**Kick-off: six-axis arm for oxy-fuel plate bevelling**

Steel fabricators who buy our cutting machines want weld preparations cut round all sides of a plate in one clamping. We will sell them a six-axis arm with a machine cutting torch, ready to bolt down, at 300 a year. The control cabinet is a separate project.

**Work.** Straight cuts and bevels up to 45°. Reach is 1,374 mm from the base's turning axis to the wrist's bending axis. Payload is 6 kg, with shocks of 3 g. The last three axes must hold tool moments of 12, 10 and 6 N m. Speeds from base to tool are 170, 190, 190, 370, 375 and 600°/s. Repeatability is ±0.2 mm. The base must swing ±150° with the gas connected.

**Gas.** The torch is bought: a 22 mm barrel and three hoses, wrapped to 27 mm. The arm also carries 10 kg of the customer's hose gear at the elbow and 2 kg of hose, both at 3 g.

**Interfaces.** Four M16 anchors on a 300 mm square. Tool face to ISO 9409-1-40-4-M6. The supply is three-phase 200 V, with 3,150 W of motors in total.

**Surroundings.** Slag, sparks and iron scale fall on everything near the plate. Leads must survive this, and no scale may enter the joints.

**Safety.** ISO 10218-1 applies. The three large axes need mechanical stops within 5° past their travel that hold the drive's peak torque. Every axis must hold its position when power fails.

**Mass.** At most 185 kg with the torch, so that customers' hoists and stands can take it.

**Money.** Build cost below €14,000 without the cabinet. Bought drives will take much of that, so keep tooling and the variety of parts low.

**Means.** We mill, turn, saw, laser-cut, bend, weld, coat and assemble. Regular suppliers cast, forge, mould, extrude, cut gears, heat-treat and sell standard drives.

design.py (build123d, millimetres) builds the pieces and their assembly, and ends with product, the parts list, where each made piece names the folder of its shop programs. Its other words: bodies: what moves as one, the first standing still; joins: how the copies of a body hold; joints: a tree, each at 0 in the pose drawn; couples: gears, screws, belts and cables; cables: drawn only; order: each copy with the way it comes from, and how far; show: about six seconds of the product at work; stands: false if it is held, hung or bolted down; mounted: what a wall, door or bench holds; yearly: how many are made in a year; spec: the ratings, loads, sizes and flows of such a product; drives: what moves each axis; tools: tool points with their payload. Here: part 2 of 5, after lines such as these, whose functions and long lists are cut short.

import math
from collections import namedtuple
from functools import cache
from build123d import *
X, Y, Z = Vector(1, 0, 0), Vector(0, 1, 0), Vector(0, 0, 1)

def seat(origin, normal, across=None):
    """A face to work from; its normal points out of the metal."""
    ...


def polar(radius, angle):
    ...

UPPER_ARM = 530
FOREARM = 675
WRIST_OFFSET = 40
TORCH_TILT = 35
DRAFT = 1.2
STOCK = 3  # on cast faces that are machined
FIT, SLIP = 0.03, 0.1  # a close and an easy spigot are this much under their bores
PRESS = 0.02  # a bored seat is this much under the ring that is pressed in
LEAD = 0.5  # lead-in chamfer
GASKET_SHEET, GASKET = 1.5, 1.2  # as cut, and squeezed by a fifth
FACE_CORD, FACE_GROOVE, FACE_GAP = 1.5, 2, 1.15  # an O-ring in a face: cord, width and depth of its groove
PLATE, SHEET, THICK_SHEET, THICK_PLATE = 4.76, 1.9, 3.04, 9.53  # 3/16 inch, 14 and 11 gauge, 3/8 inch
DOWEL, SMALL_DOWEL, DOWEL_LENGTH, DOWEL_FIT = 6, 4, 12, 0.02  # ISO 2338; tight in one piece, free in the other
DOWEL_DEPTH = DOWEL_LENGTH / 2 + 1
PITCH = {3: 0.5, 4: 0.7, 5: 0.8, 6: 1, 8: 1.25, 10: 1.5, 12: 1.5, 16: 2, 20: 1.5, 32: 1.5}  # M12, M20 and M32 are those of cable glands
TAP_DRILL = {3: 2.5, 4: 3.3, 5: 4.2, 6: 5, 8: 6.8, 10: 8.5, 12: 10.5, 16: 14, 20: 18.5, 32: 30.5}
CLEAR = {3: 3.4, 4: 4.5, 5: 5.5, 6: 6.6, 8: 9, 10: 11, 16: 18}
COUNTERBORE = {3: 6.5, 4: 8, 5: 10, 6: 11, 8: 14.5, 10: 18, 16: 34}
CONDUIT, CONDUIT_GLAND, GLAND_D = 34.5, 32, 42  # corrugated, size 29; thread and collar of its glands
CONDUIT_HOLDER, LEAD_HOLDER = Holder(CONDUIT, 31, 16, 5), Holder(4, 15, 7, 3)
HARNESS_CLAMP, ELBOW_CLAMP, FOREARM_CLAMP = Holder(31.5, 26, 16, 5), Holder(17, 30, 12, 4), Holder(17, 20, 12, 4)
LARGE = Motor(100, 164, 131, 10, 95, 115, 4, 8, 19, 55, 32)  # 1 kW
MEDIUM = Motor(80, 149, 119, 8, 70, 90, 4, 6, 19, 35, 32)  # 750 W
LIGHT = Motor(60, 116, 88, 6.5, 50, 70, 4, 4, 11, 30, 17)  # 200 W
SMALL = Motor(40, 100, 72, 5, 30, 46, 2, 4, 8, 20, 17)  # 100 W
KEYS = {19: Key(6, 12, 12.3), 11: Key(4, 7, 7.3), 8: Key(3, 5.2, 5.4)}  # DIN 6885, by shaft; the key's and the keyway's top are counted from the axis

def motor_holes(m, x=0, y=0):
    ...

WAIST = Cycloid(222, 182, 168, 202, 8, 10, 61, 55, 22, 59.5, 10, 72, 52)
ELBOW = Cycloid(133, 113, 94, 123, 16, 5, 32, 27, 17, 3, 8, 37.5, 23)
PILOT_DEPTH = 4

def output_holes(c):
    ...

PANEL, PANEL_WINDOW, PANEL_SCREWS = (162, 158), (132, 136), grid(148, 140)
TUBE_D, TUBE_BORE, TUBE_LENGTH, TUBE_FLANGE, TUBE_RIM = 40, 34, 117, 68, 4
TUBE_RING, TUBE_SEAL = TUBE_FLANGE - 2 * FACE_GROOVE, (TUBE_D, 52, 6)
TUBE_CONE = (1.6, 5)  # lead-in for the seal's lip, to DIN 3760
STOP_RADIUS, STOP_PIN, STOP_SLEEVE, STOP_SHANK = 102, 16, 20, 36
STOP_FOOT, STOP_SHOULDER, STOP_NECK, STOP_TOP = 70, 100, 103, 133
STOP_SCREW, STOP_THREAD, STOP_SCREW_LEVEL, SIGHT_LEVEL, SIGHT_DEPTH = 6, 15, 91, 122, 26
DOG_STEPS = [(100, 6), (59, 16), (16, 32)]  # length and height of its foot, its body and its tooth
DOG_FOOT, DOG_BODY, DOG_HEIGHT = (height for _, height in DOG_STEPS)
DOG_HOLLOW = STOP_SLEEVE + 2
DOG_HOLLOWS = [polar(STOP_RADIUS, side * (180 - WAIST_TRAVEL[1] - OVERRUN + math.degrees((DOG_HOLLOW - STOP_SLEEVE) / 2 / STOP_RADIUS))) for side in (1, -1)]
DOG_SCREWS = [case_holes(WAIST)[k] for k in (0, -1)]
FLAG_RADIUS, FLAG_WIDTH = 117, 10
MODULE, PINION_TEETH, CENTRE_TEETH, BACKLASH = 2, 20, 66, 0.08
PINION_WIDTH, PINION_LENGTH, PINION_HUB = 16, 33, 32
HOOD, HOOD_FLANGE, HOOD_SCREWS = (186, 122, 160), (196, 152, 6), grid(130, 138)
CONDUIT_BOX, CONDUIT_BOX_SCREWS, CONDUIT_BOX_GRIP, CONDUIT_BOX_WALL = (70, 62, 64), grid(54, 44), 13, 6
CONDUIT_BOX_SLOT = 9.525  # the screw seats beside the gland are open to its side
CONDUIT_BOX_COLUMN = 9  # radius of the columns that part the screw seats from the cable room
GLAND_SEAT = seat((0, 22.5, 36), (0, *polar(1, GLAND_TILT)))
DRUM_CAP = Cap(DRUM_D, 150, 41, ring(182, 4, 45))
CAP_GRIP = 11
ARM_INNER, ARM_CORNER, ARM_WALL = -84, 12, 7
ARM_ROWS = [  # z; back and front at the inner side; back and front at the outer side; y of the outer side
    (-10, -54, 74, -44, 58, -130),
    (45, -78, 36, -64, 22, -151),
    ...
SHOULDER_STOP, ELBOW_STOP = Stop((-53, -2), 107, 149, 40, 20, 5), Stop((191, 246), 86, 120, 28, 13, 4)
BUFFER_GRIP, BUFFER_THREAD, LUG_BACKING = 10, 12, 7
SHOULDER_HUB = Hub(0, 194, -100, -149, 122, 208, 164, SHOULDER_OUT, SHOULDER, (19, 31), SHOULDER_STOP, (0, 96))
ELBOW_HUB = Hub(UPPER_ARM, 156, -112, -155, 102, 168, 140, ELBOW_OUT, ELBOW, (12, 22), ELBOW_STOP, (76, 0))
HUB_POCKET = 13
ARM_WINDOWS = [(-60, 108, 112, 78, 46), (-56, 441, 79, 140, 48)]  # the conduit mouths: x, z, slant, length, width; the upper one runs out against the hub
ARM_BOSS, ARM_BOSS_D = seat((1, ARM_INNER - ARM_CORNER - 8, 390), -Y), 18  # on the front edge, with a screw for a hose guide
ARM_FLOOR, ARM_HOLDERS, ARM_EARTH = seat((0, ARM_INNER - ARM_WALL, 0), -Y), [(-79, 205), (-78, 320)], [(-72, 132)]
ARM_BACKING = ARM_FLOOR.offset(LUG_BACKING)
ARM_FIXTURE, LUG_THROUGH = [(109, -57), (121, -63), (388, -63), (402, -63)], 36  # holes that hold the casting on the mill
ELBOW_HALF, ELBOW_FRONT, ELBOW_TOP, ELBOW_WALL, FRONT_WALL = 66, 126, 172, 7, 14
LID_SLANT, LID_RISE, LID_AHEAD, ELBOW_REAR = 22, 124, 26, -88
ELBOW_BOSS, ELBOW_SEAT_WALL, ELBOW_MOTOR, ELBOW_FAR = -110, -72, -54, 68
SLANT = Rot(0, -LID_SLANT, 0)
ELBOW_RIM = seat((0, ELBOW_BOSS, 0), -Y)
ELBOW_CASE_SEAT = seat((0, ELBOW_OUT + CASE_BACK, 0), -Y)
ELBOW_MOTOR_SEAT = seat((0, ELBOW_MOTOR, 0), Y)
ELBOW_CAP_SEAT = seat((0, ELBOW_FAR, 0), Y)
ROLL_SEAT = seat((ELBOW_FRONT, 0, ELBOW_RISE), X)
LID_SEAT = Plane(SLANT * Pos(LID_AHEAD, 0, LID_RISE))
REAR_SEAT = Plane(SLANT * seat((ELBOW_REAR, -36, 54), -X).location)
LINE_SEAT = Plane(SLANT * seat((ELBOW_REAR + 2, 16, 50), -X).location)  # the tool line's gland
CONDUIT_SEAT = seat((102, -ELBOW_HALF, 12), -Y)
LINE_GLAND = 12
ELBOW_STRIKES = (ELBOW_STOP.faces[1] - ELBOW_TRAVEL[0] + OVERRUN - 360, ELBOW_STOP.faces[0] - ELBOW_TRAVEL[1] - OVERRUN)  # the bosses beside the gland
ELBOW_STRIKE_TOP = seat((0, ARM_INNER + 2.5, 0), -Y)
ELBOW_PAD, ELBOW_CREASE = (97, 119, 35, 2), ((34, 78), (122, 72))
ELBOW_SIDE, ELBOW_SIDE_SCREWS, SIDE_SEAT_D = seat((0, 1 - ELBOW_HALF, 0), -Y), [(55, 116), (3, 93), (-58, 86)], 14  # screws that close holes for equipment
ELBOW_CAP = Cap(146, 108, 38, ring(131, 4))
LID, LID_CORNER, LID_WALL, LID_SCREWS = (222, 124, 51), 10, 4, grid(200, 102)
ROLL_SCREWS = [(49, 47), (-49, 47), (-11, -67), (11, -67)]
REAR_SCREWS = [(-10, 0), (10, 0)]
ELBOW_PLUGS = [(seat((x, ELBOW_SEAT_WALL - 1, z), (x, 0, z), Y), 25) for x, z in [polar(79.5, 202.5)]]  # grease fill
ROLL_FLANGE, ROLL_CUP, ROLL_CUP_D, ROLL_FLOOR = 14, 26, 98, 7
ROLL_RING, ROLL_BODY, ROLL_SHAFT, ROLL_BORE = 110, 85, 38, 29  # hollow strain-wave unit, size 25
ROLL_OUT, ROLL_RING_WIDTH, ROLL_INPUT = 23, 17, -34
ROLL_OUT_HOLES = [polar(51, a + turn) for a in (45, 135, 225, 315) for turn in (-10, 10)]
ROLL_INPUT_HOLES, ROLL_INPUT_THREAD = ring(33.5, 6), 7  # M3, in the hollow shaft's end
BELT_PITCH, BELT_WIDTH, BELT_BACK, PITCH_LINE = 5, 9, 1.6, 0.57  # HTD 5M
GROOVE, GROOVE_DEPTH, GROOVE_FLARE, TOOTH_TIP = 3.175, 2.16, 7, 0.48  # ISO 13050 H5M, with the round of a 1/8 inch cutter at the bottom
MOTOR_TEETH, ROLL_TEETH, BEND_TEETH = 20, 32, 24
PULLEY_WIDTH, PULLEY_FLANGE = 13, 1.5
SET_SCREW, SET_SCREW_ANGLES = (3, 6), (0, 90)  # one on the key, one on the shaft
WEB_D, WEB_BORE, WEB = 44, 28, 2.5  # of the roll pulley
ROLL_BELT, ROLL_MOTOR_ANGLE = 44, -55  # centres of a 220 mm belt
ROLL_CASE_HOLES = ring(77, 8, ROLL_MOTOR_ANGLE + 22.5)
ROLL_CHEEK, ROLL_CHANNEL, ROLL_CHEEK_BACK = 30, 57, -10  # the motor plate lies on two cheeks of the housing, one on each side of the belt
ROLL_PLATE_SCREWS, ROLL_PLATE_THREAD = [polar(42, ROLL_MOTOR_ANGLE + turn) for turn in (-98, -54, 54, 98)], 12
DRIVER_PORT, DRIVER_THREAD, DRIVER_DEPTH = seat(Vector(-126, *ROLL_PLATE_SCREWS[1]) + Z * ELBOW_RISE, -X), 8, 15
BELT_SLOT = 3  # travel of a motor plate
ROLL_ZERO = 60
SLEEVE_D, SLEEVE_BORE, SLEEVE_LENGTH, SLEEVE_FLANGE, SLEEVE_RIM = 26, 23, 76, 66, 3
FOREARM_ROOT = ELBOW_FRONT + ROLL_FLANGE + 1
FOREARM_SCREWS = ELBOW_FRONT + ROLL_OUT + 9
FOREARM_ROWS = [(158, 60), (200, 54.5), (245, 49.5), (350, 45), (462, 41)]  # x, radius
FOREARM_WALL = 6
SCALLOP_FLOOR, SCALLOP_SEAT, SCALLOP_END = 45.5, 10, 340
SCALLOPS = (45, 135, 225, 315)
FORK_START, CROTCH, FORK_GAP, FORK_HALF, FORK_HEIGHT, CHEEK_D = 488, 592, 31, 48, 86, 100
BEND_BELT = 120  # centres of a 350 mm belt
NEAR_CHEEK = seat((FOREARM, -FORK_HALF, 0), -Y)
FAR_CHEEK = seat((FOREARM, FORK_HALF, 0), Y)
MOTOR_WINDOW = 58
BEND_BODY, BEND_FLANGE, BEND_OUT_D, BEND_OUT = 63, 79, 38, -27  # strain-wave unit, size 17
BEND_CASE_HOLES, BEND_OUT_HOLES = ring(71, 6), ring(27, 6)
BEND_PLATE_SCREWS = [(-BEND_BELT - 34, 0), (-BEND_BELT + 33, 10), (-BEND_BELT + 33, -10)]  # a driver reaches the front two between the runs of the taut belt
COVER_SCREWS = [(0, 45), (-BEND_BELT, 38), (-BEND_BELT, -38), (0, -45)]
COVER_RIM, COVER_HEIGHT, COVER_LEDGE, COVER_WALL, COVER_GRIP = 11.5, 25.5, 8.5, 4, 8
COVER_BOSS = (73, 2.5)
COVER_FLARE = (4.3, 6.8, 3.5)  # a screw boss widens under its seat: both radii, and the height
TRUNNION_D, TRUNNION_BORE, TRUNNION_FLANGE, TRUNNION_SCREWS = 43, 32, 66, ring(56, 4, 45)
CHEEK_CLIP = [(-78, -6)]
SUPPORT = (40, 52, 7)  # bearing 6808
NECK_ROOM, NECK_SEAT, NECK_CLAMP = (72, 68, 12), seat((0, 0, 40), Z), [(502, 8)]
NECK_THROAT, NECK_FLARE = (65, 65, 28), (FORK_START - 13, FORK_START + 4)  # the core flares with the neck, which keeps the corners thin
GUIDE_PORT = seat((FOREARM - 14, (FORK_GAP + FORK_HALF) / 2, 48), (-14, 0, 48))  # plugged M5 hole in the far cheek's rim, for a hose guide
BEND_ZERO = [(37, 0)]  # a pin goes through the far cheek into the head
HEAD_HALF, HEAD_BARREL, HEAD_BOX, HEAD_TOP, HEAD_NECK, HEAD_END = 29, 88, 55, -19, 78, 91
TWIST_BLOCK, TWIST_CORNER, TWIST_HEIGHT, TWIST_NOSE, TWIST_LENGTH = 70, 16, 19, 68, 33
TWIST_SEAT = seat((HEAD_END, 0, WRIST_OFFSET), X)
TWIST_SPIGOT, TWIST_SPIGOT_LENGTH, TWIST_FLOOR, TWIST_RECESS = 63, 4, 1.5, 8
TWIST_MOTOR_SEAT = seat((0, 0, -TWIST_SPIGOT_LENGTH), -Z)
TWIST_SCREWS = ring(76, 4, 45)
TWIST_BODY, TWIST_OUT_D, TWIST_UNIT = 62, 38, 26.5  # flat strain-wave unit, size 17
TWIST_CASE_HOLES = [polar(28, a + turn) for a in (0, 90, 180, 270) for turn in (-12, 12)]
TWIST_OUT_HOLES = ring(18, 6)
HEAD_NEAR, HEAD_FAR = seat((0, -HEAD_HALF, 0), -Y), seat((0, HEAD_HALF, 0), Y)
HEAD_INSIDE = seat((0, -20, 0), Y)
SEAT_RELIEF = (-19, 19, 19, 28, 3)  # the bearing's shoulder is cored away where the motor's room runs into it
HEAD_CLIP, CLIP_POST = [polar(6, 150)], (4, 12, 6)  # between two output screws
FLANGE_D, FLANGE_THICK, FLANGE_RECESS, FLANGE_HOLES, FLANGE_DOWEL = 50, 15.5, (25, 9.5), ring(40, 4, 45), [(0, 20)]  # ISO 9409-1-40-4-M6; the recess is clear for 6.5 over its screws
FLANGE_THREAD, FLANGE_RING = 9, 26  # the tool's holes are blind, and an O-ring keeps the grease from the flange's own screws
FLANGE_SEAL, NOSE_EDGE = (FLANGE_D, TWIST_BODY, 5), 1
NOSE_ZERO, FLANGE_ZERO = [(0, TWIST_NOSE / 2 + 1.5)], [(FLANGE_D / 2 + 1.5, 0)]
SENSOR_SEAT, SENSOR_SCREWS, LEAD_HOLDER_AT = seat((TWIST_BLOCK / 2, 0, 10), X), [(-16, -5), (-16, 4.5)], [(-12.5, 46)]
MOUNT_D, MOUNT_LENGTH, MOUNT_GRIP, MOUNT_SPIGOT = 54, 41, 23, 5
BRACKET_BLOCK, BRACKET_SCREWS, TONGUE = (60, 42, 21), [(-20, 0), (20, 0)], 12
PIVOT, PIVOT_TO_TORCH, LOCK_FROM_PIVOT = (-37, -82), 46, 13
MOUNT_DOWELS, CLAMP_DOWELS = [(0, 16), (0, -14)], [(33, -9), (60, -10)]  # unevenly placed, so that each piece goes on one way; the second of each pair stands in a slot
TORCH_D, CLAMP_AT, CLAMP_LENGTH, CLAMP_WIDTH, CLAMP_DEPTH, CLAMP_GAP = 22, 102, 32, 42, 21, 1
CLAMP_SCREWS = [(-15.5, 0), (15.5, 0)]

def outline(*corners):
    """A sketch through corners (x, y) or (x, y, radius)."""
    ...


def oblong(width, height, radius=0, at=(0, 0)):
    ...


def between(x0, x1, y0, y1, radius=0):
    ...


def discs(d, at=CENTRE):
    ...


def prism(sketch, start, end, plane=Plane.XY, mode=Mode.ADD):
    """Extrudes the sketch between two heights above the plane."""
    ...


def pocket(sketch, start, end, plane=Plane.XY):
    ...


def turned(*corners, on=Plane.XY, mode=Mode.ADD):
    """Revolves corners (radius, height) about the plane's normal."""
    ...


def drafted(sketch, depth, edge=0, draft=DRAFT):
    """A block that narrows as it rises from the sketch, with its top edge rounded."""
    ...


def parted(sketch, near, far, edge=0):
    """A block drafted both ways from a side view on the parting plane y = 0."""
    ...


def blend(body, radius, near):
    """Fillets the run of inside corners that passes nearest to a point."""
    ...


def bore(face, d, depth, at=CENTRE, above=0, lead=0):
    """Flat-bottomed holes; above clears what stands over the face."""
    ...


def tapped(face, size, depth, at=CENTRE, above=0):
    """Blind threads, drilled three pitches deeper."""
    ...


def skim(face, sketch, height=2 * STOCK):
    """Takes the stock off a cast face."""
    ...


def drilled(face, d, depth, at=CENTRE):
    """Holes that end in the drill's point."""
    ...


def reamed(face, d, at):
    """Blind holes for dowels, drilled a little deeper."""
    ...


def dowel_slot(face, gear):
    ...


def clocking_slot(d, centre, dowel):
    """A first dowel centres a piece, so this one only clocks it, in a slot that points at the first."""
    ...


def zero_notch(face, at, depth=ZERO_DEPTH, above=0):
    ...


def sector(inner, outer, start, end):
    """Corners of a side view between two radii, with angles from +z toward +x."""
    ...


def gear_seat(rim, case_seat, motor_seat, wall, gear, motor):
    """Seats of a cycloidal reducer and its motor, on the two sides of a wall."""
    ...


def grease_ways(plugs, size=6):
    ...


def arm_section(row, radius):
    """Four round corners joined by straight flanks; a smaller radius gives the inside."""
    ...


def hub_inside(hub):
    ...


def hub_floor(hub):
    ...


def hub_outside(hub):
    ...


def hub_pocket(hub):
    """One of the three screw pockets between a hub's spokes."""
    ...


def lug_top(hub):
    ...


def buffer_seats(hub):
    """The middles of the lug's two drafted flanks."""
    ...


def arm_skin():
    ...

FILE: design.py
@cache
def arm_rooms():
    """The cable way with its two mouths, and the relief and recess behind each hub."""
    with BuildPart() as way:
        loft([arm_section(row, ARM_CORNER - ARM_WALL) for row in ARM_ROWS])
        for hub in (SHOULDER_HUB, ELBOW_HUB):
            pocket(discs(hub.relief + 2 * ARM_WALL), -120, 40, hub_inside(hub))
            pocket(discs(2 * hub.stop.outer + 30, [(0, hub.z)]), -1, LUG_BACKING, ARM_FLOOR)
        for x, z, slant, length, width in ARM_WINDOWS:
            mouth = blank(Pos(x, z) * Rot(0, 0, slant) * oblong(length, width, 20), discs(ELBOW_HUB.face + 2 * ARM_WALL, [(0, UPPER_ARM)]))
            add(seat((0, -140, 0), -Y) * drafted(mouth, 75))
    rooms = [way.part]
    for hub in (SHOULDER_HUB, ELBOW_HUB):
        floor, parting = hub.out + PILOT_DEPTH - hub.inner + 2, ARM_INNER - ARM_CORNER - hub.inner
        with BuildPart() as recess:
            turned((0, floor), (hub.recess / 2 - STOCK, floor), (hub.recess / 2 - STOCK, 2), (hub.relief / 2, 2), (hub.relief / 2 + 1, parting),
                   (hub.relief / 2, parting + 40), (0, parting + 40), on=hub_inside(hub))
        rooms.append(recess.part)
    return rooms


def make_upper_arm():
    with BuildPart() as arm:
        add(arm_skin())
        add(arm_rooms(), mode=Mode.SUBTRACT)
        for hub in (SHOULDER_HUB, ELBOW_HUB):
            inside, outside = hub_inside(hub), hub_outside(hub)
            skim(inside, discs(hub.relief - 2))
            bore(inside, hub.recess, hub.inner - hub.out - PILOT_DEPTH)
            bore(hub_floor(hub), hub.gear.out, PILOT_DEPTH, lead=LEAD)
            for angle in (0, 120, 240):
                pocket(Rot(0, 0, angle) * hub_pocket(hub), -HUB_POCKET, 0, outside)
            bore(hub_floor(hub), CLEAR[hub.gear.out_screw], 30, output_holes(hub.gear))
            dowel_slot(hub_floor(hub).offset(-PILOT_DEPTH), hub.gear)
            grease_ways([(outside, hub.out - hub.outer)])  # drain
            zero_notch(inside, [hub.zero])
        bore(ARM_FLOOR, CLEAR[CONDUIT_HOLDER.screw], ARM_WALL + 1, ARM_HOLDERS, above=1)
        bore(lug_top(SHOULDER_HUB), CLEAR[5], LUG_THROUGH, ARM_FIXTURE)
        tapped(ARM_BACKING, 4, 8, ARM_EARTH)
        bore(ARM_BOSS, 5, 17)
        for hub in (SHOULDER_HUB, ELBOW_HUB):
            for flank in buffer_seats(hub):
                tapped(flank, hub.stop.screw, BUFFER_THREAD, above=1)
    return arm.part


def slanted(ahead, rise, *radius):
    """A corner of the elbow's side view, given from the elbow's axis, along and square to its slanting cover."""
    point = (SLANT * Pos(ahead, 0, rise)).position
    return point.X, point.Z, *radius


@cache
def elbow_skin():
    front = ELBOW_FRONT + STOCK + 1
    side = outline(slanted(ELBOW_REAR, -10, 14), slanted(0, -76, 14), (front, -27, 20), (front, ELBOW_TOP, 13),
                   slanted(141, LID_RISE + STOCK + 1.5, 13), slanted(ELBOW_REAR, LID_RISE + STOCK + 1.5, 13))
    with BuildPart() as skin:
        add(parted(side, ELBOW_HALF, ELBOW_HALF, 10))
        turned((0, ELBOW_BOSS - STOCK), (76.5, ELBOW_BOSS - STOCK), (76.8, -101), (78, -99.8, 1), (78.3, -86), (79.5, -84.8, 1), (81.3, 0), (73, ELBOW_FAR + STOCK), (0, ELBOW_FAR + STOCK), on=seat((0, 0, 0), Y))
        add(SLANT * (Plane.XZ * drafted(between(ELBOW_REAR - 4, -70, 42, 70, 3), 55)))  # pad of the socket bracket
        add(parted(between(*ELBOW_PAD[:2], ELBOW_TOP - 6, ELBOW_TOP + ELBOW_PAD[3], 2), ELBOW_PAD[2], ELBOW_PAD[2]))  # pad of the rating plate
        (x0, z0), (x1, z1) = ELBOW_CREASE
        for side in (1, -1):
            loft([Plane.XZ.offset(side * (ELBOW_HALF + up)) * outline((x0 - w, z0 - w), (x1 + w, z1 - w), (x1 + w, z1 + w), (x0 - w, z0 + w)) for up, w in ((-3, 6), (1.5, 0.5))])
        extrude(ELBOW_STRIKE_TOP * outline(*sector(ELBOW_STOP.inner - 8, ELBOW_STOP.outer - 3, *ELBOW_STRIKES)[:2], (ELBOW_STOP.outer, CONDUIT_SEAT.origin.Z),
                                           *sector(ELBOW_STOP.inner - 8, ELBOW_STOP.outer - 3, *ELBOW_STRIKES)[2:]), -ELBOW_STOP.height - 14, taper=-DRAFT)
    return skin.part


@cache
def elbow_rooms():
    """The motor room with its openings, and the gear room."""
    w, front = ELBOW_WALL, ELBOW_FRONT - FRONT_WALL
    side = outline(slanted(ELBOW_REAR + w + 2, -6, 10), slanted(2, -76 + w + 1, 10), (front + 1, -25, 12), (front + 1, ELBOW_TOP - w - 1, 9),
                   slanted(140, LID_RISE - w, 9), slanted(ELBOW_REAR + w + 2, LID_RISE - w, 9))
    with BuildPart() as room:
        add(parted(side, ELBOW_HALF - w, ELBOW_HALF - w, 6))
        prism(oblong(LID[0] - 20, LID[1] - 18, 12), -15, 3 * STOCK, LID_SEAT)
        for x, y in LID_SCREWS:
            pocket(oblong(30, 30, 8, (x + math.copysign(7, x), y + math.copysign(7, y))), -22, 20, LID_SEAT)
        pocket(discs(128), -20, 2, ELBOW_MOTOR_SEAT)
        turned((0, 2), (70, 2, 5), (72, -ELBOW_MOTOR), (67, 102.5, 5), (0, 102.5), on=ELBOW_MOTOR_SEAT)
        turned((0, -20), (58.5, -20), (57.5, 30), (0, 30), on=ELBOW_CAP_SEAT)
        prism(discs(ROLL_CUP_D - 2 * STOCK), -20, 3 * STOCK, ROLL_SEAT)
    with BuildPart() as gear:
        turned((0, 30), (52, 30), (53.5, -35, 4), (31.5, -35, 3), (32, -60), (0, -60), on=ELBOW_RIM)
    return room.part, gear.part


def make_elbow_housing():
    with BuildPart() as housing:
        add(elbow_skin())
        add(elbow_rooms(), mode=Mode.SUBTRACT)
        skim(ELBOW_RIM, discs(170))
        skim(ELBOW_CAP_SEAT, discs(170))
        skim(LID_SEAT, discs(400))
        skim(ROLL_SEAT, discs(400))
        skim(REAR_SEAT, oblong(90, 34))
        gear_seat(ELBOW_RIM, ELBOW_CASE_SEAT, ELBOW_MOTOR_SEAT, ELBOW_MOTOR - ELBOW_SEAT_WALL, ELBOW, MEDIUM)
        tapped(ELBOW_CAP_SEAT, 5, 14, ELBOW_CAP.screws)
        tapped(LID_SEAT, 6, 13, LID_SCREWS)
        bore(ROLL_SEAT, ROLL_CUP_D, FRONT_WALL + 2, lead=LEAD)
        tapped(ROLL_SEAT, 6, 18, ROLL_SCREWS)
        tapped(REAR_SEAT, 4, 12, REAR_SCREWS)
        bore(CONDUIT_SEAT, GLAND_D + 2, 0, above=-ARM_INNER - ELBOW_HALF)
        bore(CONDUIT_SEAT, CONDUIT_GLAND, 11)
        bore(CONDUIT_SEAT, TAP_DRILL[CONDUIT_GLAND], 22)
        zero_notch(ELBOW_RIM, [ELBOW_HUB.zero[::-1]])
        bore(ELBOW_SIDE, SIDE_SEAT_D, 0, ELBOW_SIDE_SCREWS, above=STOCK)
        bore(ELBOW_SIDE, 5, ELBOW_WALL, ELBOW_SIDE_SCREWS)
        bore(LINE_SEAT, 20, 0, above=STOCK)
        bore(LINE_SEAT, LINE_GLAND, 12)
        bore(DRIVER_PORT, DRIVER_THREAD, DRIVER_DEPTH)
        grease_ways(ELBOW_PLUGS)
    return housing.part


def cheek(inset=0):
    """Side view of a fork's cheek and its cover, about the bend axis."""
    with BuildSketch() as sketch:
        with Locations((-BEND_BELT / 2, 0)):
            SlotCenterToCenter(BEND_BELT, FORK_HEIGHT - 2 * inset)
        add(Rot(0, 0, 180) * discs(CHEEK_D - 2 * inset))
        fillet([v for v in sketch.vertices() if -CHEEK_D / 2 < v.X < -1], 8 + inset)
    return sketch.sketch


ALONG = seat((0, 0, 0), X)


@cache
def forearm_skin():
    wide = FORK_HALF + STOCK
    half = [(FORK_START - 24, 27), (FORK_START + 2, 42, 20), (508, 43, 6), (514, wide, 4), (FOREARM + 60, wide), (FOREARM + 60, FORK_GAP), (CROTCH, FORK_GAP, 8)]
    plan = outline(*half, *[(x, -y, *r) for x, y, *r in reversed(half)])
    neck = [(FORK_START - 22, 62, 62, 28), (FORK_START, 84, 80, 14), (FOREARM - BEND_BELT, 86, 84, 12)]  # x, width, height, corner
    with BuildPart() as skin:
        prism(cheek(), -60, 60, seat((FOREARM, 0, 0), -Y))
        add(Rot(90, 0, 0) * parted(plan, 56, 56), mode=Mode.INTERSECT)
        loft([ALONG.offset(x) * oblong(w, h, r) for x, w, h, r in neck], ruled=True)
        pocket(oblong(2 * FORK_GAP - 1, 60, 12, (0, 30)), -20, 45, seat((CROTCH, 0, 18), (-16, 0, 25), -Y))  # the head swings into this scoop
        turned((0, FOREARM_ROOT - STOCK), (60, FOREARM_ROOT - STOCK), *[(r, x) for x, r in FOREARM_ROWS[:1]], *[(r, x, 300) for x, r in FOREARM_ROWS[1:-1]],
               FOREARM_ROWS[-1][::-1], (42.5, 465), (42.5, 478, 10), (36, 498), (0, 498), on=ALONG)
        scallop = outline((FOREARM_SCREWS + 1.5, 70), (FOREARM_SCREWS + 3, SCALLOP_FLOOR + 0.2, 4), (SCALLOP_END, SCALLOP_FLOOR + 0.6), (SCALLOP_END, 70))
        for angle in SCALLOPS:
            pocket(scallop, -45, 45, Plane(Rot(angle, 0, 0) * Plane.XZ.location))
        blend(skin, 5, (FORK_START - 2, 0, 40))
    return skin.part


@cache
def forearm_room():
    with BuildPart() as room:
        turned((0, FOREARM_ROOT - 50), (49, FOREARM_ROOT - 45), (52, FOREARM_ROOT + 5), (28, FOREARM_ROOT + 5), (28, FOREARM_SCREWS), (39, FOREARM_SCREWS + 6), (40.5, 250),
               *[(r - FOREARM_WALL, x) for x, r in FOREARM_ROWS[3:]], (33, 490), (33, 560, 12), (0, 560), on=ALONG)
        loft([ALONG.offset(x) * oblong(*size) for x, size in zip(NECK_FLARE, (NECK_THROAT, NECK_ROOM))])
        prism(oblong(*NECK_ROOM), NECK_FLARE[1], FOREARM - BEND_BELT - 8, ALONG)
        r = MOTOR_WINDOW / 2
        turned((0, -80), (r - 0.7, -80), (r + 1, 0), (r - 0.7, 80), (0, 80), on=seat((FOREARM - BEND_BELT, 0, 0), Y))
    return room.part


FOREARM_SKIRT = seat((FOREARM_ROOT, 0, 0), -X)


def make_forearm():
    with BuildPart() as forearm:
        add(forearm_skin())
        add(forearm_room(), mode=Mode.SUBTRACT)
        skim(FOREARM_SKIRT, discs(130))
        bore(FOREARM_SKIRT, ROLL_RING, ELBOW_FRONT + ROLL_OUT - FOREARM_ROOT, lead=LEAD)
        bore(FOREARM_SKIRT, CLEAR[4], 20, ROLL_OUT_HOLES)
        bore(FOREARM_SKIRT, SLEEVE_FLANGE, ELBOW_FRONT + ROLL_OUT + SLEEVE_RIM - FOREARM_ROOT)
        zero_notch(FOREARM_SKIRT, [(0, -ROLL_ZERO)])
        for angle in SCALLOPS:
            pocket(between(FOREARM_SCREWS, FOREARM_SCREWS + SCALLOP_SEAT, -45, 45), SCALLOP_FLOOR, 70, Plane(Rot(angle, 0, 0)))
        for face, d in ((NEAR_CHEEK, BEND_BODY), (FAR_CHEEK, TRUNNION_D)):
            skim(face, between(-170, 60, -60, 60))
            bore(face, d, FORK_HALF - FORK_GAP + 1, lead=LEAD)
            tapped(face, 3, 9, COVER_SCREWS)
        tapped(NEAR_CHEEK, 3, 9, BEND_CASE_HOLES)
        tapped(NEAR_CHEEK, 4, 10, BEND_PLATE_SCREWS)
        tapped(FAR_CHEEK, 4, 10, TRUNNION_SCREWS + CHEEK_CLIP)
        bore(FAR_CHEEK, SMALL_DOWEL, FORK_HALF - FORK_GAP + 1, BEND_ZERO)
        bore(GUIDE_PORT, 5, 8, above=1)
        drilled(GUIDE_PORT, TAP_DRILL[5], 8 + 3 * PITCH[5])
        bore(NECK_SEAT, COUNTERBORE[5], 0, NECK_CLAMP, above=STOCK)
        bore(NECK_SEAT, CLEAR[FOREARM_CLAMP.screw], 8, NECK_CLAMP)
    return forearm.part


@cache
def head_skin():
    top, under = WRIST_OFFSET + HEAD_BOX / 2, WRIST_OFFSET - HEAD_BOX / 2
    r, wide = HEAD_BARREL / 2, HEAD_HALF + 2
    with BuildPart() as skin:
        add(parted(between(HEAD_TOP, HEAD_END, under, top + 0.5, 7), HEAD_BOX / 2, HEAD_BOX / 2, 5))
        turned((0, -wide), (r - 1, -wide, 3), (r, 0), (r - 1, wide, 3), (0, wide), on=seat((0, 0, 0), Y))
        add(parted(outline((0, 0, 6), (26, -33, 6), (84, 20, 6), (40, 40, 6)), 25, 25, 4))  # gusset
        side = TWIST_BLOCK / 2
        block = outline((-side, 0.3 - side, TWIST_CORNER), (0, -0.4 - side), (side, 0.3 - side, TWIST_CORNER), (side, side - 0.3, TWIST_CORNER), (0, side + 0.4), (-side, side - 0.3, TWIST_CORNER))
        loft([TWIST_SEAT.offset(HEAD_NECK - HEAD_END - 4) * block.scale(0.78), TWIST_SEAT.offset(HEAD_NECK - HEAD_END) * block, TWIST_SEAT.offset(STOCK) * block], ruled=True)
        add(parted(between(-60, HEAD_END + STOCK - 0.2, -60, 90), 40, 40), mode=Mode.INTERSECT)
        blend(skin, 2.5, (HEAD_TOP, 0, WRIST_OFFSET))
    return skin.part


@cache
def head_room():
    with BuildPart() as room:
        prism(oblong(SMALL.side + 4, SMALL.side + 4, 6), HEAD_TOP + 4.5 - HEAD_END, 10, TWIST_SEAT)
        turned((0, -18), (36, -18, 5), (36, 19, 5), (23, 19), (22, 60), (0, 60), on=seat((0, 0, 0), Y))
        prism(between(*SEAT_RELIEF), SUPPORT[2] - HEAD_HALF - 1, 0, Plane.XZ)
    return room.part


def make_wrist_head():
    with BuildPart() as head:
        add(head_skin())
        add(head_room(), mode=Mode.SUBTRACT)
        for face in (HEAD_NEAR, HEAD_FAR, TWIST_SEAT):
            skim(face, discs(120))
        bore(HEAD_NEAR, BEND_OUT_D, HEAD_HALF + BEND_OUT, lead=LEAD)
        bore(HEAD_NEAR, CLEAR[4], 14, BEND_OUT_HOLES)
        bore(HEAD_INSIDE, COUNTERBORE[5], 0, BEND_OUT_HOLES + HEAD_CLIP, above=STOCK)
        bore(HEAD_INSIDE, CLIP_POST[0], 9, HEAD_CLIP)
        bore(HEAD_FAR, SUPPORT[1] - PRESS, SUPPORT[2], lead=LEAD)
        reamed(HEAD_FAR, SMALL_DOWEL, BEND_ZERO)
        bore(TWIST_SEAT, TWIST_SPIGOT, TWIST_RECESS, lead=LEAD)
        tapped(TWIST_SEAT, 4, 8.5, TWIST_SCREWS)
    return head.part


# ================================================================ cast covers; each stands on its machined rim at z = 0
RIM_STOCK = 2
RIM = seat((0, 0, 0), -Z)
Casting = namedtuple("Casting", "skin room")


def cup(size, corner, wall, screws=(), boss=0, edge=7):
    """A box-shaped cover as cast, with a column in each corner that takes a screw."""
    with BuildSketch() as hollow:
        RectangleRounded(size[0] - 2 * wall, size[1] - 2 * wall, corner - wall)
        for x, y in screws:
            add(oblong(4 * boss, 4 * boss, boss, (x + math.copysign(boss, x), y + math.copysign(boss, y))), mode=Mode.SUBTRACT)
    with BuildPart() as skin, Locations((0, 0, -RIM_STOCK)):
        add(drafted(oblong(*size[:2], corner), size[2] + RIM_STOCK, edge, 1.5))
    with BuildPart() as room, Locations((0, 0, -RIM_STOCK)):
        add(drafted(hollow.sketch, size[2] + RIM_STOCK - wall, 2 if screws else edge - wall, 1.5))
    return Casting(skin.part, room.part)


def screwed_down(casting, screws, size, grip):
    """Faces a cover's rim, and drills and counterbores it for its screws."""
    add(casting.skin)
    add(casting.room, mode=Mode.SUBTRACT)
    skim(RIM, discs(500))
    pocket(discs(CLEAR[size], screws), 0, grip)
    pocket(discs(COUNTERBORE[size], screws), grip, 200)


def hood_casting():
    shell = cup(HOOD, 20, 4, edge=14)
    with BuildPart() as skin:
        add(Pos(0, 0, -RIM_STOCK) * drafted(oblong(*HOOD_FLANGE[:2], 12), HOOD_FLANGE[2] + RIM_STOCK, 2))
        add(shell.skin)
        blend(skin, 2.5, (0, HOOD[1] / 2, HOOD_FLANGE[2]))
    return Casting(skin.part, shell.room)


def make_waist_hood():
    with BuildPart() as hood:
        screwed_down(hood_casting(), HOOD_SCREWS, 5, HOOD_FLANGE[2])
    return hood.part


def conduit_box_casting():
    shell = cup(CONDUIT_BOX, 9, CONDUIT_BOX_WALL, CONDUIT_BOX_SCREWS, CONDUIT_BOX_COLUMN, 3)
    return Casting(shell.skin.split(GLAND_SEAT.offset(1.5), Keep.BOTTOM), shell.room.split(GLAND_SEAT.offset(-CONDUIT_BOX_WALL), Keep.BOTTOM))


def make_conduit_box():
    with BuildPart() as box:
        screwed_down(conduit_box_casting(), CONDUIT_BOX_SCREWS, 5, CONDUIT_BOX_GRIP)
        skim(GLAND_SEAT, discs(200))
        bore(GLAND_SEAT, CONDUIT_GLAND, 8)
        for x, y in CONDUIT_BOX_SCREWS[:2]:
            pocket(oblong(CONDUIT_BOX_SLOT, 12, at=(x, y + 6)), CONDUIT_BOX_GRIP, CONDUIT_BOX[2])
    return box.part


def elbow_cover_casting():
    return cup(LID, LID_CORNER, LID_WALL, LID_SCREWS, 7, 4)


def lid_outline(inset=0):
    return oblong(LID[0] - 2 * inset, LID[1] - 2 * inset, LID_CORNER - inset)


def lid_pads():
    return lid_outline(LID_WALL + 0.5)


def make_elbow_cover():
    """Its four columns stand on the housing, metal on metal, and three of them carry the hose plate; the gasket lies in a rebate outside the columns."""
    with BuildPart() as cover:
        screwed_down(elbow_cover_casting(), LID_SCREWS, 6, LID[2])
        pocket(blank(lid_outline(-1), lid_pads()), 0, GASKET)
    return cover.part


def cap_casting(cap):
    r, top = cap.d / 2, cap.top / 2
    with BuildPart() as skin:
        turned((0, -RIM_STOCK), (r, -RIM_STOCK), (r - 0.6, CAP_GRIP + 5, 14), (top, cap.height, 10), (0, cap.height))
    with BuildPart() as room:
        turned((0, -RIM_STOCK), (r - 5, -RIM_STOCK), (r - 5.6, CAP_GRIP + 3, 10), (top - 2.5, cap.height - 4.5, 6), (0, cap.height - 4.5))
        for x, y in cap.screws:
            place = Pos(x, y, cap.height) * Rot(0, 0, math.degrees(math.atan2(y, x))) * Rot(180, 0, 0)
            add(place * drafted(between(-9, 20, -9, 9, 8), cap.height + 5, draft=2), mode=Mode.SUBTRACT)
    return Casting(skin.part, room.part)


def make_drum_cap():
    with BuildPart() as cap:
        screwed_down(cap_casting(DRUM_CAP), DRUM_CAP.screws, 5, CAP_GRIP)
    return cap.part


def make_elbow_cap():
    with BuildPart() as cap:
        screwed_down(cap_casting(ELBOW_CAP), ELBOW_CAP.screws, 5, CAP_GRIP)
    return cap.part

def wrist_cover_casting():
    with BuildPart() as skin:
        with Locations((0, 0, -RIM_STOCK)):
            add(drafted(cheek(), COVER_RIM + RIM_STOCK, 4, 2))
            add(drafted(cheek(COVER_LEDGE - 1), COVER_HEIGHT + RIM_STOCK, 5, 3))
            add(drafted(discs(COVER_BOSS[0]), COVER_HEIGHT + COVER_BOSS[1] + RIM_STOCK, 2, 3))
        blend(skin, 2.5, (CHEEK_D / 2 - COVER_LEDGE, 0, COVER_RIM))
    with BuildPart() as room:
        with Locations((0, 0, -RIM_STOCK)):
            add(drafted(cheek(COVER_WALL), COVER_RIM + RIM_STOCK - COVER_WALL, 1, 2))
            add(drafted(cheek(COVER_LEDGE + COVER_WALL - 1), COVER_HEIGHT + RIM_STOCK - COVER_WALL, 2, 3))
            add(drafted(discs(COVER_BOSS[0] - 2 * COVER_WALL), COVER_HEIGHT + COVER_BOSS[1] + RIM_STOCK - COVER_WALL, 2, 3))
            with Locations(*COVER_SCREWS):
                Cone(4.3, 4.8, COVER_RIM + RIM_STOCK, align=(Align.CENTER, Align.CENTER, Align.MIN), mode=Mode.SUBTRACT)  # screw bosses
        with Locations((0, 0, COVER_RIM - COVER_WALL)), Locations(*COVER_SCREWS):
            Cone(*COVER_FLARE, align=(Align.CENTER, Align.CENTER, Align.MAX), mode=Mode.SUBTRACT)
    return Casting(skin.part, room.part)


@cache
def make_wrist_cover():
    with BuildPart() as cover:
        screwed_down(wrist_cover_casting(), COVER_SCREWS, 3, COVER_GRIP)
    return cover.part


def gasket(cover):
    """Cut to its cover's rim, and drawn at its free thickness."""
    with BuildPart() as sheet:
        extrude(cover.faces().sort_by(Axis.Z)[0], GASKET_SHEET, dir=Z)
    return sheet.part


def make_hood_gasket():
    return gasket(make_waist_hood())


def make_box_gasket():
    return gasket(make_conduit_box())


def make_drum_gasket():
    return gasket(make_drum_cap())


def make_elbow_cap_gasket():
    return gasket(make_elbow_cap())


def make_elbow_gasket():
    return plate(blank(lid_outline(), lid_outline(LID_WALL)), GASKET_SHEET)


def make_panel_gasket():
    return plate(blank(oblong(*PANEL, 6), oblong(*PANEL_WINDOW, 10), discs(CLEAR[5], PANEL_SCREWS)), GASKET_SHEET)


def make_wrist_gasket():
    return gasket(make_wrist_cover())


# ================================================================ turned and milled pieces
# A lathe profile is its outside and its bore, each as corners (radius, z) with z rising.
def lathe_work(outside, inside):
    turned(*outside, *reversed(inside))


def spigot(d, play=FIT):
    return (d - play) / 2


TUBE_STEP, TUBE_FACE = TUBE_RIM - FACE_GAP, TUBE_RIM - 0.2
TUBE_PROFILE = ([(spigot(TUBE_FLANGE, SLIP) - LEAD, 0), (spigot(TUBE_FLANGE, SLIP), LEAD), (spigot(TUBE_FLANGE, SLIP), TUBE_STEP), (TUBE_RING / 2, TUBE_STEP), (TUBE_RING / 2, TUBE_FACE),
                 (TUBE_D / 2, TUBE_FACE), (TUBE_D / 2, TUBE_LENGTH - TUBE_CONE[1]), (TUBE_D / 2 - TUBE_CONE[0], TUBE_LENGTH)],
                [(TUBE_BORE / 2 + 1, 0), (TUBE_BORE / 2, 1), (TUBE_BORE / 2, TUBE_LENGTH - 1), (TUBE_BORE / 2 + LEAD, TUBE_LENGTH)])


def make_guard_tube():
    """Keeps the harness off the waist gears and the grease in; the reducer holds it down through its O-ring."""
    with BuildPart() as tube:
        lathe_work(*TUBE_PROFILE)
    return tube.part


SLEEVE_PROFILE = ([(SLEEVE_D / 2 - LEAD, -SLEEVE_LENGTH), (SLEEVE_D / 2, LEAD - SLEEVE_LENGTH), (SLEEVE_D / 2, 0), (spigot(SLEEVE_FLANGE, 2 * SLIP), 0), (spigot(SLEEVE_FLANGE, 2 * SLIP), SLEEVE_RIM - LEAD),
                   (spigot(SLEEVE_FLANGE, 2 * SLIP) - LEAD, SLEEVE_RIM)],
                  [(SLEEVE_BORE / 2 + LEAD, -SLEEVE_LENGTH), (SLEEVE_BORE / 2, 2 - SLEEVE_LENGTH), (SLEEVE_BORE / 2, SLEEVE_RIM - 2), (SLEEVE_BORE / 2 + 2, SLEEVE_RIM)])


def make_roll_sleeve():
    """Turns with the forearm, and keeps the wrist leads off the roll reducer's fast hollow shaft."""
    with BuildPart() as sleeve:
        lathe_work(*SLEEVE_PROFILE)
    return sleeve.part


PIN_SHANK, PIN_SHOULDER, PIN_NECK, PIN_LENGTH = spigot(STOP_SHANK, SLIP), STOP_SHOULDER - STOP_FOOT, STOP_NECK - STOP_FOOT, STOP_TOP - STOP_FOOT
PIN_PROFILE = [(PIN_SHANK - 1, 0), (PIN_SHANK, 1), (PIN_SHANK, PIN_SHOULDER - 1), (PIN_SHANK - 1, PIN_SHOULDER), (STOP_PIN / 2 + 2.5, PIN_SHOULDER), (STOP_PIN / 2 + 0.7, PIN_SHOULDER + 1),
               (STOP_PIN / 2, PIN_NECK), (STOP_PIN / 2, PIN_LENGTH - LEAD), (STOP_PIN / 2 - LEAD, PIN_LENGTH)]
PIN_SIDE = seat((-PIN_SHANK, 0, STOP_SCREW_LEVEL - STOP_FOOT), -X)


def make_stop_pin():
    """Turned from quenched and tempered bar, which bends without breaking."""
    with BuildPart() as pin:
        lathe_work(PIN_PROFILE, [(0, 0), (0, PIN_LENGTH)])
        bore(PIN_SIDE, STOP_SCREW, STOP_THREAD)
        drilled(PIN_SIDE, TAP_DRILL[STOP_SCREW], STOP_THREAD + 3 * PITCH[STOP_SCREW])
    return pin.part


def dog_plan():
    with BuildSketch() as sketch:
        Circle(WAIST.flange / 2)
        add(outline((STOP_RADIUS, -FLAG_WIDTH), (FLAG_RADIUS, -FLAG_WIDTH / 2), (FLAG_RADIUS, FLAG_WIDTH / 2), (STOP_RADIUS, FLAG_WIDTH)))
        fillet([v for v in sketch.vertices() if STOP_RADIUS < v.X < FLAG_RADIUS - 1], 8.5)
        Circle(WAIST.pilot / 2 + 0.3, mode=Mode.SUBTRACT)
        add(oblong(2 * STOP_RADIUS, DOG_STEPS[0][0], at=(STOP_RADIUS, 0)), mode=Mode.INTERSECT)
    return sketch.sketch


def make_waist_dog():
    """Sits under two of the waist reducer's screws. Its nose is the limit switches' flag."""
    with BuildPart() as dog:
        prism(dog_plan(), 0, DOG_HEIGHT)
        for (_, floor), (length, _) in zip(DOG_STEPS, DOG_STEPS[1:]):
            for turn in (0, 180):
                pocket(Rot(0, 0, turn) * between(-WAIST.flange, WAIST.flange, length / 2, WAIST.flange), floor, DOG_HEIGHT)
        pocket(discs(DOG_HOLLOW, DOG_HOLLOWS), DOG_BODY, DOG_HEIGHT)
        pocket(discs(CLEAR[WAIST.screw], DOG_SCREWS), 0, DOG_FOOT)
    return dog.part


def involute(teeth):
    """Spur gear of 20 degrees, with a tooth on +x."""
    pitch = MODULE * teeth / 2
    base, root, tip = pitch * math.cos(math.radians(20)), pitch - 1.25 * MODULE, pitch + MODULE

    def half(r):
        roll = [math.tan(a) - a for a in (math.radians(20), math.acos(min(base / r, 1)))]
        return math.degrees((math.pi * MODULE / 2 - BACKLASH) / (2 * pitch) + roll[0] - roll[1])

    radii = [max(base, root) + (tip - max(base, root)) * k / 4 for k in range(5)]
    with BuildSketch() as gear:
        with BuildLine():
            for a in (360 * k / teeth for k in range(teeth)):
                for side in (-1, 1):
                    Spline([polar(r, a + side * half(r)) for r in radii])
                    if base > root:
                        Line(polar(root, a + side * half(root)), polar(base, a + side * half(base)))
                ThreePointArc(polar(tip, a - half(tip)), polar(tip, a), polar(tip, a + half(tip)))
                ThreePointArc(polar(root, a + half(root)), polar(root, a + 180 / teeth), polar(root, a + 360 / teeth - half(root)))
        make_face()
    return gear.sketch


def keyway(shaft, start, end):
    key = KEYS[shaft]
    pocket(between(0, key.way, -key.width / 2, key.width / 2), start, end)


def shaft_key(shaft, start, end):
    key = KEYS[shaft]
    prism(between(0, key.top, 0.01 - key.width / 2, key.width / 2 - 0.01), start, end)


def make_waist_pinion():
    with BuildPart() as pinion:
        prism(involute(PINION_TEETH), 0, PINION_WIDTH)
        prism(discs(PINION_HUB), PINION_WIDTH, PINION_LENGTH)
        bore(Plane.XY.offset(PINION_LENGTH), LARGE.shaft, PINION_LENGTH, lead=LEAD)
        keyway(LARGE.shaft, 0, PINION_LENGTH)
    return pinion.part


def pulley_radius(teeth):
    return teeth * BELT_PITCH / (2 * math.pi) - PITCH_LINE


def pulley_rim(teeth):
    r = pulley_radius(teeth)
    return [(r + 2, 0), (r + 2, PULLEY_FLANGE), (r, PULLEY_FLANGE), (r, PULLEY_WIDTH)]


def pulley_profile(teeth, d):
    return pulley_rim(teeth), [(d / 2 + 0.3, 0), (d / 2, 0.3), (d / 2, PULLEY_WIDTH - 0.3), (d / 2 + 0.3, PULLEY_WIDTH)]


ROLL_PULLEY_PROFILE = (pulley_rim(ROLL_TEETH) + [(WEB_D / 2, PULLEY_WIDTH), (WEB_D / 2, PULLEY_WIDTH + WEB)],
                       [(ROLL_SHAFT / 2 + 0.3, 0), (ROLL_SHAFT / 2, 0.3), (ROLL_SHAFT / 2, PULLEY_WIDTH), (WEB_BORE / 2, PULLEY_WIDTH), (WEB_BORE / 2, PULLEY_WIDTH + WEB)])
SET_SCREW_WAYS = [seat((0, 0, (PULLEY_WIDTH + PULLEY_FLANGE) / 2), (*polar(1, angle), 0), Z) for angle in SET_SCREW_ANGLES]


def groove_centre(teeth):
    return pulley_radius(teeth) - GROOVE_DEPTH + GROOVE / 2


def belt_grooves(teeth):
    """Round-bottomed grooves with flared flanks, between teeth with rounded tips."""
    r, centre = pulley_radius(teeth), Vector(groove_centre(teeth), 0)
    root = centre + Vector(polar(GROOVE / 2, 90 + GROOVE_FLARE))
    mouth = root + Vector(polar(GROOVE, GROOVE_FLARE))
    with BuildSketch(mode=Mode.PRIVATE) as groove:
        with BuildLine():
            ThreePointArc(root, (r - GROOVE_DEPTH, 0), (root.X, -root.Y))
            Polyline((root.X, -root.Y), (mouth.X, -mouth.Y), mouth, root)
        make_face()
    with BuildSketch(mode=Mode.PRIVATE) as toothed:
        Circle(r)
        with PolarLocations(0, teeth):
            add(groove.sketch, mode=Mode.SUBTRACT)
        fillet([v for v in toothed.vertices() if Vector(v).length > r - 0.01], TOOTH_TIP)
    pocket(blank(discs(2 * r + 2), toothed.sketch), PULLEY_FLANGE, PULLEY_WIDTH)


def keyed_pulley(teeth, d):
    """One flange; the two pulleys of a belt face opposite ways. The key drives, and two set screws in grooves take up its play."""
    with BuildPart() as wheel:
        lathe_work(*pulley_profile(teeth, d))
        belt_grooves(teeth)
        keyway(d, 0, PULLEY_WIDTH)
        for side in SET_SCREW_WAYS:
            pocket(discs(SET_SCREW[0]), 0, 40, side)
    return wheel.part


def make_roll_motor_pulley():
    return keyed_pulley(MOTOR_TEETH, LIGHT.shaft)


def make_motor_pulley():
    return keyed_pulley(MOTOR_TEETH, SMALL.shaft)


def make_bend_pulley():
    return keyed_pulley(BEND_TEETH, SMALL.shaft)


def make_roll_pulley():
    """Centred on the reducer's hollow shaft, and screwed to its end."""
    with BuildPart() as wheel:
        lathe_work(*ROLL_PULLEY_PROFILE)
        belt_grooves(ROLL_TEETH)
        pocket(discs(CLEAR[3], ROLL_INPUT_HOLES), PULLEY_WIDTH, PULLEY_WIDTH + WEB)
    return wheel.part


def roll_flange():
    """Square above and round below, with a tab for the lower screws."""
    with BuildSketch() as sketch:
        Circle(63)
        add(outline((-63, 0), (63, 0), (63, 61, 14), (-63, 61, 14)))
        split(bisect_by=Plane.XZ.offset(-61))
        add(outline((-19, -40), (-19, -75, 8), (19, -75, 8), (19, -40)))
        fillet([v for v in sketch.vertices() if -63 < v.Y < -55], 7)
    return sketch.sketch


ROLL_BORES = [(ROLL_RING + 2, 9), (ROLL_BODY, ROLL_FLANGE + ROLL_CUP - ROLL_FLOOR), (46, ROLL_FLANGE + ROLL_CUP)]  # diameter, depth
ROLL_FRONT, ROLL_BACK, ROLL_SINK = Plane.XY.offset(ROLL_FLANGE), Plane.XY.offset(-ROLL_CUP), 6.5
ROLL_PLATE_SEAT = seat((0, 0, -ROLL_CUP - ROLL_CHEEK), -Z)


def make_roll_housing():
    with BuildPart() as housing:
        prism(roll_flange(), 0, ROLL_FLANGE)
        r, end = spigot(ROLL_CUP_D, SLIP), ROLL_PLATE_SEAT.origin.Z
        turned((0, end), (r - LEAD, end), (r, end + LEAD), (r, 0), (0, 0))
        for room in (oblong(2 * ROLL_CUP_D, ROLL_CHANNEL), between(-ROLL_CUP_D, ROLL_CHEEK_BACK, -ROLL_CUP_D, ROLL_CUP_D)):
            pocket(Rot(0, 0, ROLL_MOTOR_ANGLE) * room, -ROLL_CHEEK, 0, ROLL_BACK)
        for d, depth in ROLL_BORES:
            bore(ROLL_FRONT, d, depth)
        bore(ROLL_FRONT.offset(-ROLL_BORES[0][1]), ROLL_BODY, 1, lead=LEAD)
        pocket(discs(CLEAR[4], ROLL_CASE_HOLES), 0, ROLL_FLOOR, ROLL_BACK)
        pocket(discs(COUNTERBORE[4], ROLL_CASE_HOLES), -ROLL_CHEEK, 0, ROLL_BACK)
        tapped(ROLL_PLATE_SEAT, 4, ROLL_PLATE_THREAD, [(x, -y) for x, y in ROLL_PLATE_SCREWS])
        bore(ROLL_FRONT, CLEAR[6], ROLL_FLANGE, ROLL_SCREWS)
        bore(ROLL_FRONT, COUNTERBORE[6], ROLL_SINK, ROLL_SCREWS)
        zero_notch(ROLL_FRONT, [(0, ROLL_ZERO)])
    return housing.part


TRUNNION_RIM = 3
JOURNAL_R, JOURNAL_END, JOURNAL = spigot(SUPPORT[0], 0.02), HEAD_HALF - FORK_HALF - SUPPORT[2] - 1, HEAD_HALF - FORK_HALF + 0.5  # g6: the bearing floats on it
TRUNNION_PROFILE = ([(JOURNAL_R - LEAD, JOURNAL_END), (JOURNAL_R, JOURNAL_END + LEAD), (JOURNAL_R, JOURNAL), (spigot(TRUNNION_D), JOURNAL), (spigot(TRUNNION_D), 0),
                     (TRUNNION_FLANGE / 2, 0), (TRUNNION_FLANGE / 2, TRUNNION_RIM)],
                    [(TRUNNION_BORE / 2 + 1, JOURNAL_END), (TRUNNION_BORE / 2, JOURNAL_END + 1), (TRUNNION_BORE / 2, TRUNNION_RIM - 2), (TRUNNION_BORE / 2 + 2, TRUNNION_RIM)])


def make_trunnion():
    """Carries the head's support bearing; the twist motor's leads pass through it."""
    with BuildPart() as trunnion:
        lathe_work(*TRUNNION_PROFILE)
        pocket(discs(CLEAR[4], TRUNNION_SCREWS), 0, TRUNNION_RIM)
    return trunnion.part


def make_twist_housing():
    with BuildPart() as housing:
        prism(oblong(TWIST_BLOCK, TWIST_BLOCK, TWIST_CORNER), 0, TWIST_HEIGHT)
        turned((0, -TWIST_SPIGOT_LENGTH), (spigot(TWIST_SPIGOT, SLIP) - LEAD, -TWIST_SPIGOT_LENGTH), (spigot(TWIST_SPIGOT, SLIP), LEAD - TWIST_SPIGOT_LENGTH), (spigot(TWIST_SPIGOT, SLIP), 1),
               (TWIST_NOSE / 2, 1), (TWIST_NOSE / 2, TWIST_LENGTH - NOSE_EDGE), (TWIST_NOSE / 2 - NOSE_EDGE, TWIST_LENGTH), (0, TWIST_LENGTH))
        bore(Plane.XY.offset(TWIST_LENGTH), TWIST_BODY, TWIST_LENGTH - TWIST_FLOOR, lead=LEAD)
        bore(TWIST_MOTOR_SEAT, SMALL.spigot, TWIST_SPIGOT_LENGTH + TWIST_FLOOR)
        bore(TWIST_MOTOR_SEAT, SMALL.spigot + 2 * FACE_GROOVE, FACE_GAP)  # for the motor's O-ring
        zero_notch(Plane.XY.offset(TWIST_LENGTH), NOSE_ZERO)
        for d, at in ((CLEAR[3], TWIST_CASE_HOLES), (SMALL.screw, motor_holes(SMALL))):
            pocket(discs(d, at), -TWIST_SPIGOT_LENGTH, TWIST_FLOOR)
        pocket(discs(CLEAR[4], TWIST_SCREWS), 0, TWIST_HEIGHT)
        tapped(SENSOR_SEAT, 3, 5, SENSOR_SCREWS)
    return housing.part


FLANGE_PILOT = 1.5
FLANGE_BACK = Plane.XY.offset(FLANGE_THICK - FLANGE_PILOT)
FLANGE_PROFILE = ([(FLANGE_D / 2 - LEAD, 0), (FLANGE_D / 2, LEAD), (FLANGE_D / 2, FLANGE_THICK - LEAD), (FLANGE_D / 2 - LEAD, FLANGE_THICK)],
                  [(FLANGE_RECESS[0] / 2 + LEAD, 0), (FLANGE_RECESS[0] / 2, LEAD), (FLANGE_RECESS[0] / 2, FLANGE_RECESS[1]), (5.5, FLANGE_RECESS[1]), (5.5, FLANGE_THICK - FLANGE_PILOT),
                   (TWIST_OUT_D / 2, FLANGE_THICK - FLANGE_PILOT), (TWIST_OUT_D / 2, FLANGE_THICK - 0.3), (TWIST_OUT_D / 2 + 0.3, FLANGE_THICK)])


def make_tool_flange():
    with BuildPart() as flange:
        lathe_work(*FLANGE_PROFILE)
        pocket(discs(CLEAR[3], TWIST_OUT_HOLES), 0, FLANGE_THICK)
        pocket(blank(discs(FLANGE_RING + 2 * FACE_GROOVE), discs(FLANGE_RING)), -FACE_GAP, 0, FLANGE_BACK)
        tapped(RIM, 6, FLANGE_THREAD, FLANGE_HOLES)
        reamed(RIM, DOWEL + DOWEL_FIT / 2, [(x, -y) for x, y in FLANGE_DOWEL])  # H7: the dowel leaves with the tool
        zero_notch(RIM, FLANGE_ZERO)
    return flange.part


MOUNT_PROFILE = ([(MOUNT_D / 2 - 1, -MOUNT_LENGTH), (MOUNT_D / 2, 1 - MOUNT_LENGTH), (MOUNT_D / 2, -LEAD), (MOUNT_D / 2 - LEAD, 0), (spigot(FLANGE_RECESS[0]), 0),
                  (spigot(FLANGE_RECESS[0]), MOUNT_SPIGOT - LEAD), (spigot(FLANGE_RECESS[0]) - LEAD, MOUNT_SPIGOT)], [(9, -MOUNT_LENGTH), (9, MOUNT_SPIGOT)])
MOUNT_FOOT = seat((0, 0, -MOUNT_LENGTH), -Z)


def make_tool_mount():
    with BuildPart() as mount:
        lathe_work(*MOUNT_PROFILE)
        bore(MOUNT_FOOT, CLEAR[6], MOUNT_LENGTH, FLANGE_HOLES)
        bore(MOUNT_FOOT, COUNTERBORE[6], MOUNT_LENGTH - MOUNT_GRIP, FLANGE_HOLES)
        tapped(MOUNT_FOOT, 6, 14, BRACKET_SCREWS)
        reamed(Plane.XY, DOWEL - DOWEL_FIT, FLANGE_DOWEL)
        reamed(MOUNT_FOOT, SMALL_DOWEL - DOWEL_FIT, [(x, -y) for x, y in MOUNT_DOWELS])
    return mount.part


BRACKET_UNDER = seat((0, 0, -MOUNT_LENGTH - BRACKET_BLOCK[2]), -Z)
BRACKET_FACE = seat((0, -BRACKET_BLOCK[1] / 2, 0), -Y)
BRACKET_SINK = 6.5
LOCK = tuple(p + q for p, q in zip(PIVOT, polar(LOCK_FROM_PIVOT, TORCH_TILT)))
BRACKET_TOP = Plane.XY.offset(-MOUNT_LENGTH)
BRACKET_DOWELS = [tuple(Vector(PIVOT) + Vector(x - PIVOT_TO_TORCH, z).rotate(Axis.Z, TORCH_TILT))[:2] for x, z in CLAMP_DOWELS]


def bracket_side():
    half = BRACKET_BLOCK[0] / 2
    return outline((-half, -MOUNT_LENGTH), (half, -MOUNT_LENGTH), (half, -69, 4), (-44, -106, 4), (-61, -81.5, 4), (-half, -67, 7))


def make_torch_bracket():
    with BuildPart() as bracket:
        prism(oblong(*BRACKET_BLOCK[:2]), -MOUNT_LENGTH - BRACKET_BLOCK[2], -MOUNT_LENGTH)
        prism(bracket_side(), -TONGUE, 0, BRACKET_FACE)
        bore(BRACKET_UNDER, CLEAR[6], BRACKET_BLOCK[2], BRACKET_SCREWS)
        bore(BRACKET_UNDER, COUNTERBORE[6], BRACKET_SINK, BRACKET_SCREWS)
        bore(BRACKET_FACE, CLEAR[8], TONGUE, [PIVOT])
        bore(BRACKET_FACE, CLEAR[5], TONGUE, [LOCK])
        bore(BRACKET_FACE, SMALL_DOWEL + DOWEL_FIT, TONGUE, BRACKET_DOWELS[:1])
        pocket(clocking_slot(SMALL_DOWEL, *BRACKET_DOWELS), -TONGUE, 0, BRACKET_FACE)
        reamed(BRACKET_TOP, SMALL_DOWEL + DOWEL_FIT, MOUNT_DOWELS[:1])
        pocket(clocking_slot(SMALL_DOWEL, *MOUNT_DOWELS), -DOWEL_DEPTH, 0, BRACKET_TOP)
    return bracket.part


CLAMP_FACE = seat((0, TONGUE - BRACKET_BLOCK[1] / 2, 0), -Y)
CLAMP_SPLIT, CAP_BACK = seat((CLAMP_GAP / 2, 0, 0), -X), seat((-CLAMP_DEPTH, 0, 0), -X)
TONGUE_END, TONGUE_TOP, CAP_SINK = PIVOT_TO_TORCH + LOCK_FROM_PIVOT + 7, 8, 5.5


def clamp_plan(cap=False):
    """The two halves of the torch clamp, seen along the torch."""
    w, face = CLAMP_WIDTH / 2, CLAMP_FACE.origin.Y
    tongue = [] if cap else [(CLAMP_DEPTH, face, 5), (TONGUE_END, face), (TONGUE_END, face + TONGUE), (CLAMP_DEPTH, face + TONGUE, 5)]
    corners = [(CLAMP_GAP / 2, -w), (CLAMP_DEPTH, -w, 3), *tongue, (CLAMP_DEPTH, w, 3), (CLAMP_GAP / 2, w)]
    with BuildSketch() as sketch:
        add(Rot(0, 0, 180 * cap) * outline(*corners))
        Circle(TORCH_D / 2, mode=Mode.SUBTRACT)
    return sketch.sketch


def make_torch_clamp():
    with BuildPart() as clamp:
        prism(clamp_plan(), -CLAMP_LENGTH / 2, CLAMP_LENGTH / 2)
        pocket(between(CLAMP_DEPTH, 80, -30, 30), TONGUE_TOP, CLAMP_LENGTH)
        tapped(CLAMP_SPLIT, 5, 12, CLAMP_SCREWS)
        bore(CLAMP_FACE, 8, TONGUE, [(PIVOT_TO_TORCH, 0)])
        bore(CLAMP_FACE, 5, TONGUE, [(PIVOT_TO_TORCH + LOCK_FROM_PIVOT, 0)])
        bore(CLAMP_FACE, SMALL_DOWEL - DOWEL_FIT, TONGUE, CLAMP_DOWELS)
    return clamp.part


def make_clamp_cap():
    with BuildPart() as cap:
        prism(clamp_plan(cap=True), -CLAMP_LENGTH / 2, CLAMP_LENGTH / 2)
        bore(CAP_BACK, CLEAR[5], CLAMP_DEPTH, CLAMP_SCREWS)
        bore(CAP_BACK, 9, CAP_SINK, CLAMP_SCREWS)
    return cap.part


# ================================================================ sheet, rod and board
def slots(at, angle=0):
    with BuildSketch() as sketch, Locations(*at):
        SlotCenterToCenter(BELT_SLOT, CLEAR[4], rotation=angle)
    return sketch.sketch


def blank(shape, *holes):
    with BuildSketch() as sketch:
        add(shape)
        add(holes, mode=Mode.SUBTRACT)
    return sketch.sketch


def plate(flat, thickness, threads=()):
    """A laser-cut plate; threads are (size, places)."""
    with BuildPart() as part:
        extrude(flat, thickness)
        for size, at in threads:
            pocket(discs(size, at), 0, thickness)
    return part.part


def flipped_motor_holes(m, x, y):
    return [(x - a, y + b) for a, b in motor_holes(m)]


# An angle's foot lies on z = 0 and runs from the toe to the heel along x; its leg rises at the heel.
Angle = namedtuple("Angle", "thickness toe heel height y0 y1 screw screws hole hole_at")
SOCKET_ANGLE = Angle(PLATE, -10, 24, 112, -22, 22, 4, [(0, -10), (0, 10)], 22, (0, 56))
SOCKET_LIP = (24, 23)  # where it starts on the leg, and its depth
SENSOR_ANGLE = Angle(SHEET, -21, 19, 33, -28, 58, 3, SENSOR_SCREWS + LEAD_HOLDER_AT, 8, (LEAD_HOLDER_AT[0][1], 17))
HARNESS_ANGLE = Angle(THICK_SHEET, -7, 14, 126, -19, 27, 4, [(0, -4), (0, 20)], HARNESS_CLAMP.screw, (0, 116))
RELIEF_ANGLE = Angle(THICK_SHEET, -7, 14, 107, -15, 15, 4, [(0, -8), (0, 8)], HARNESS_CLAMP.screw, (0, 97))
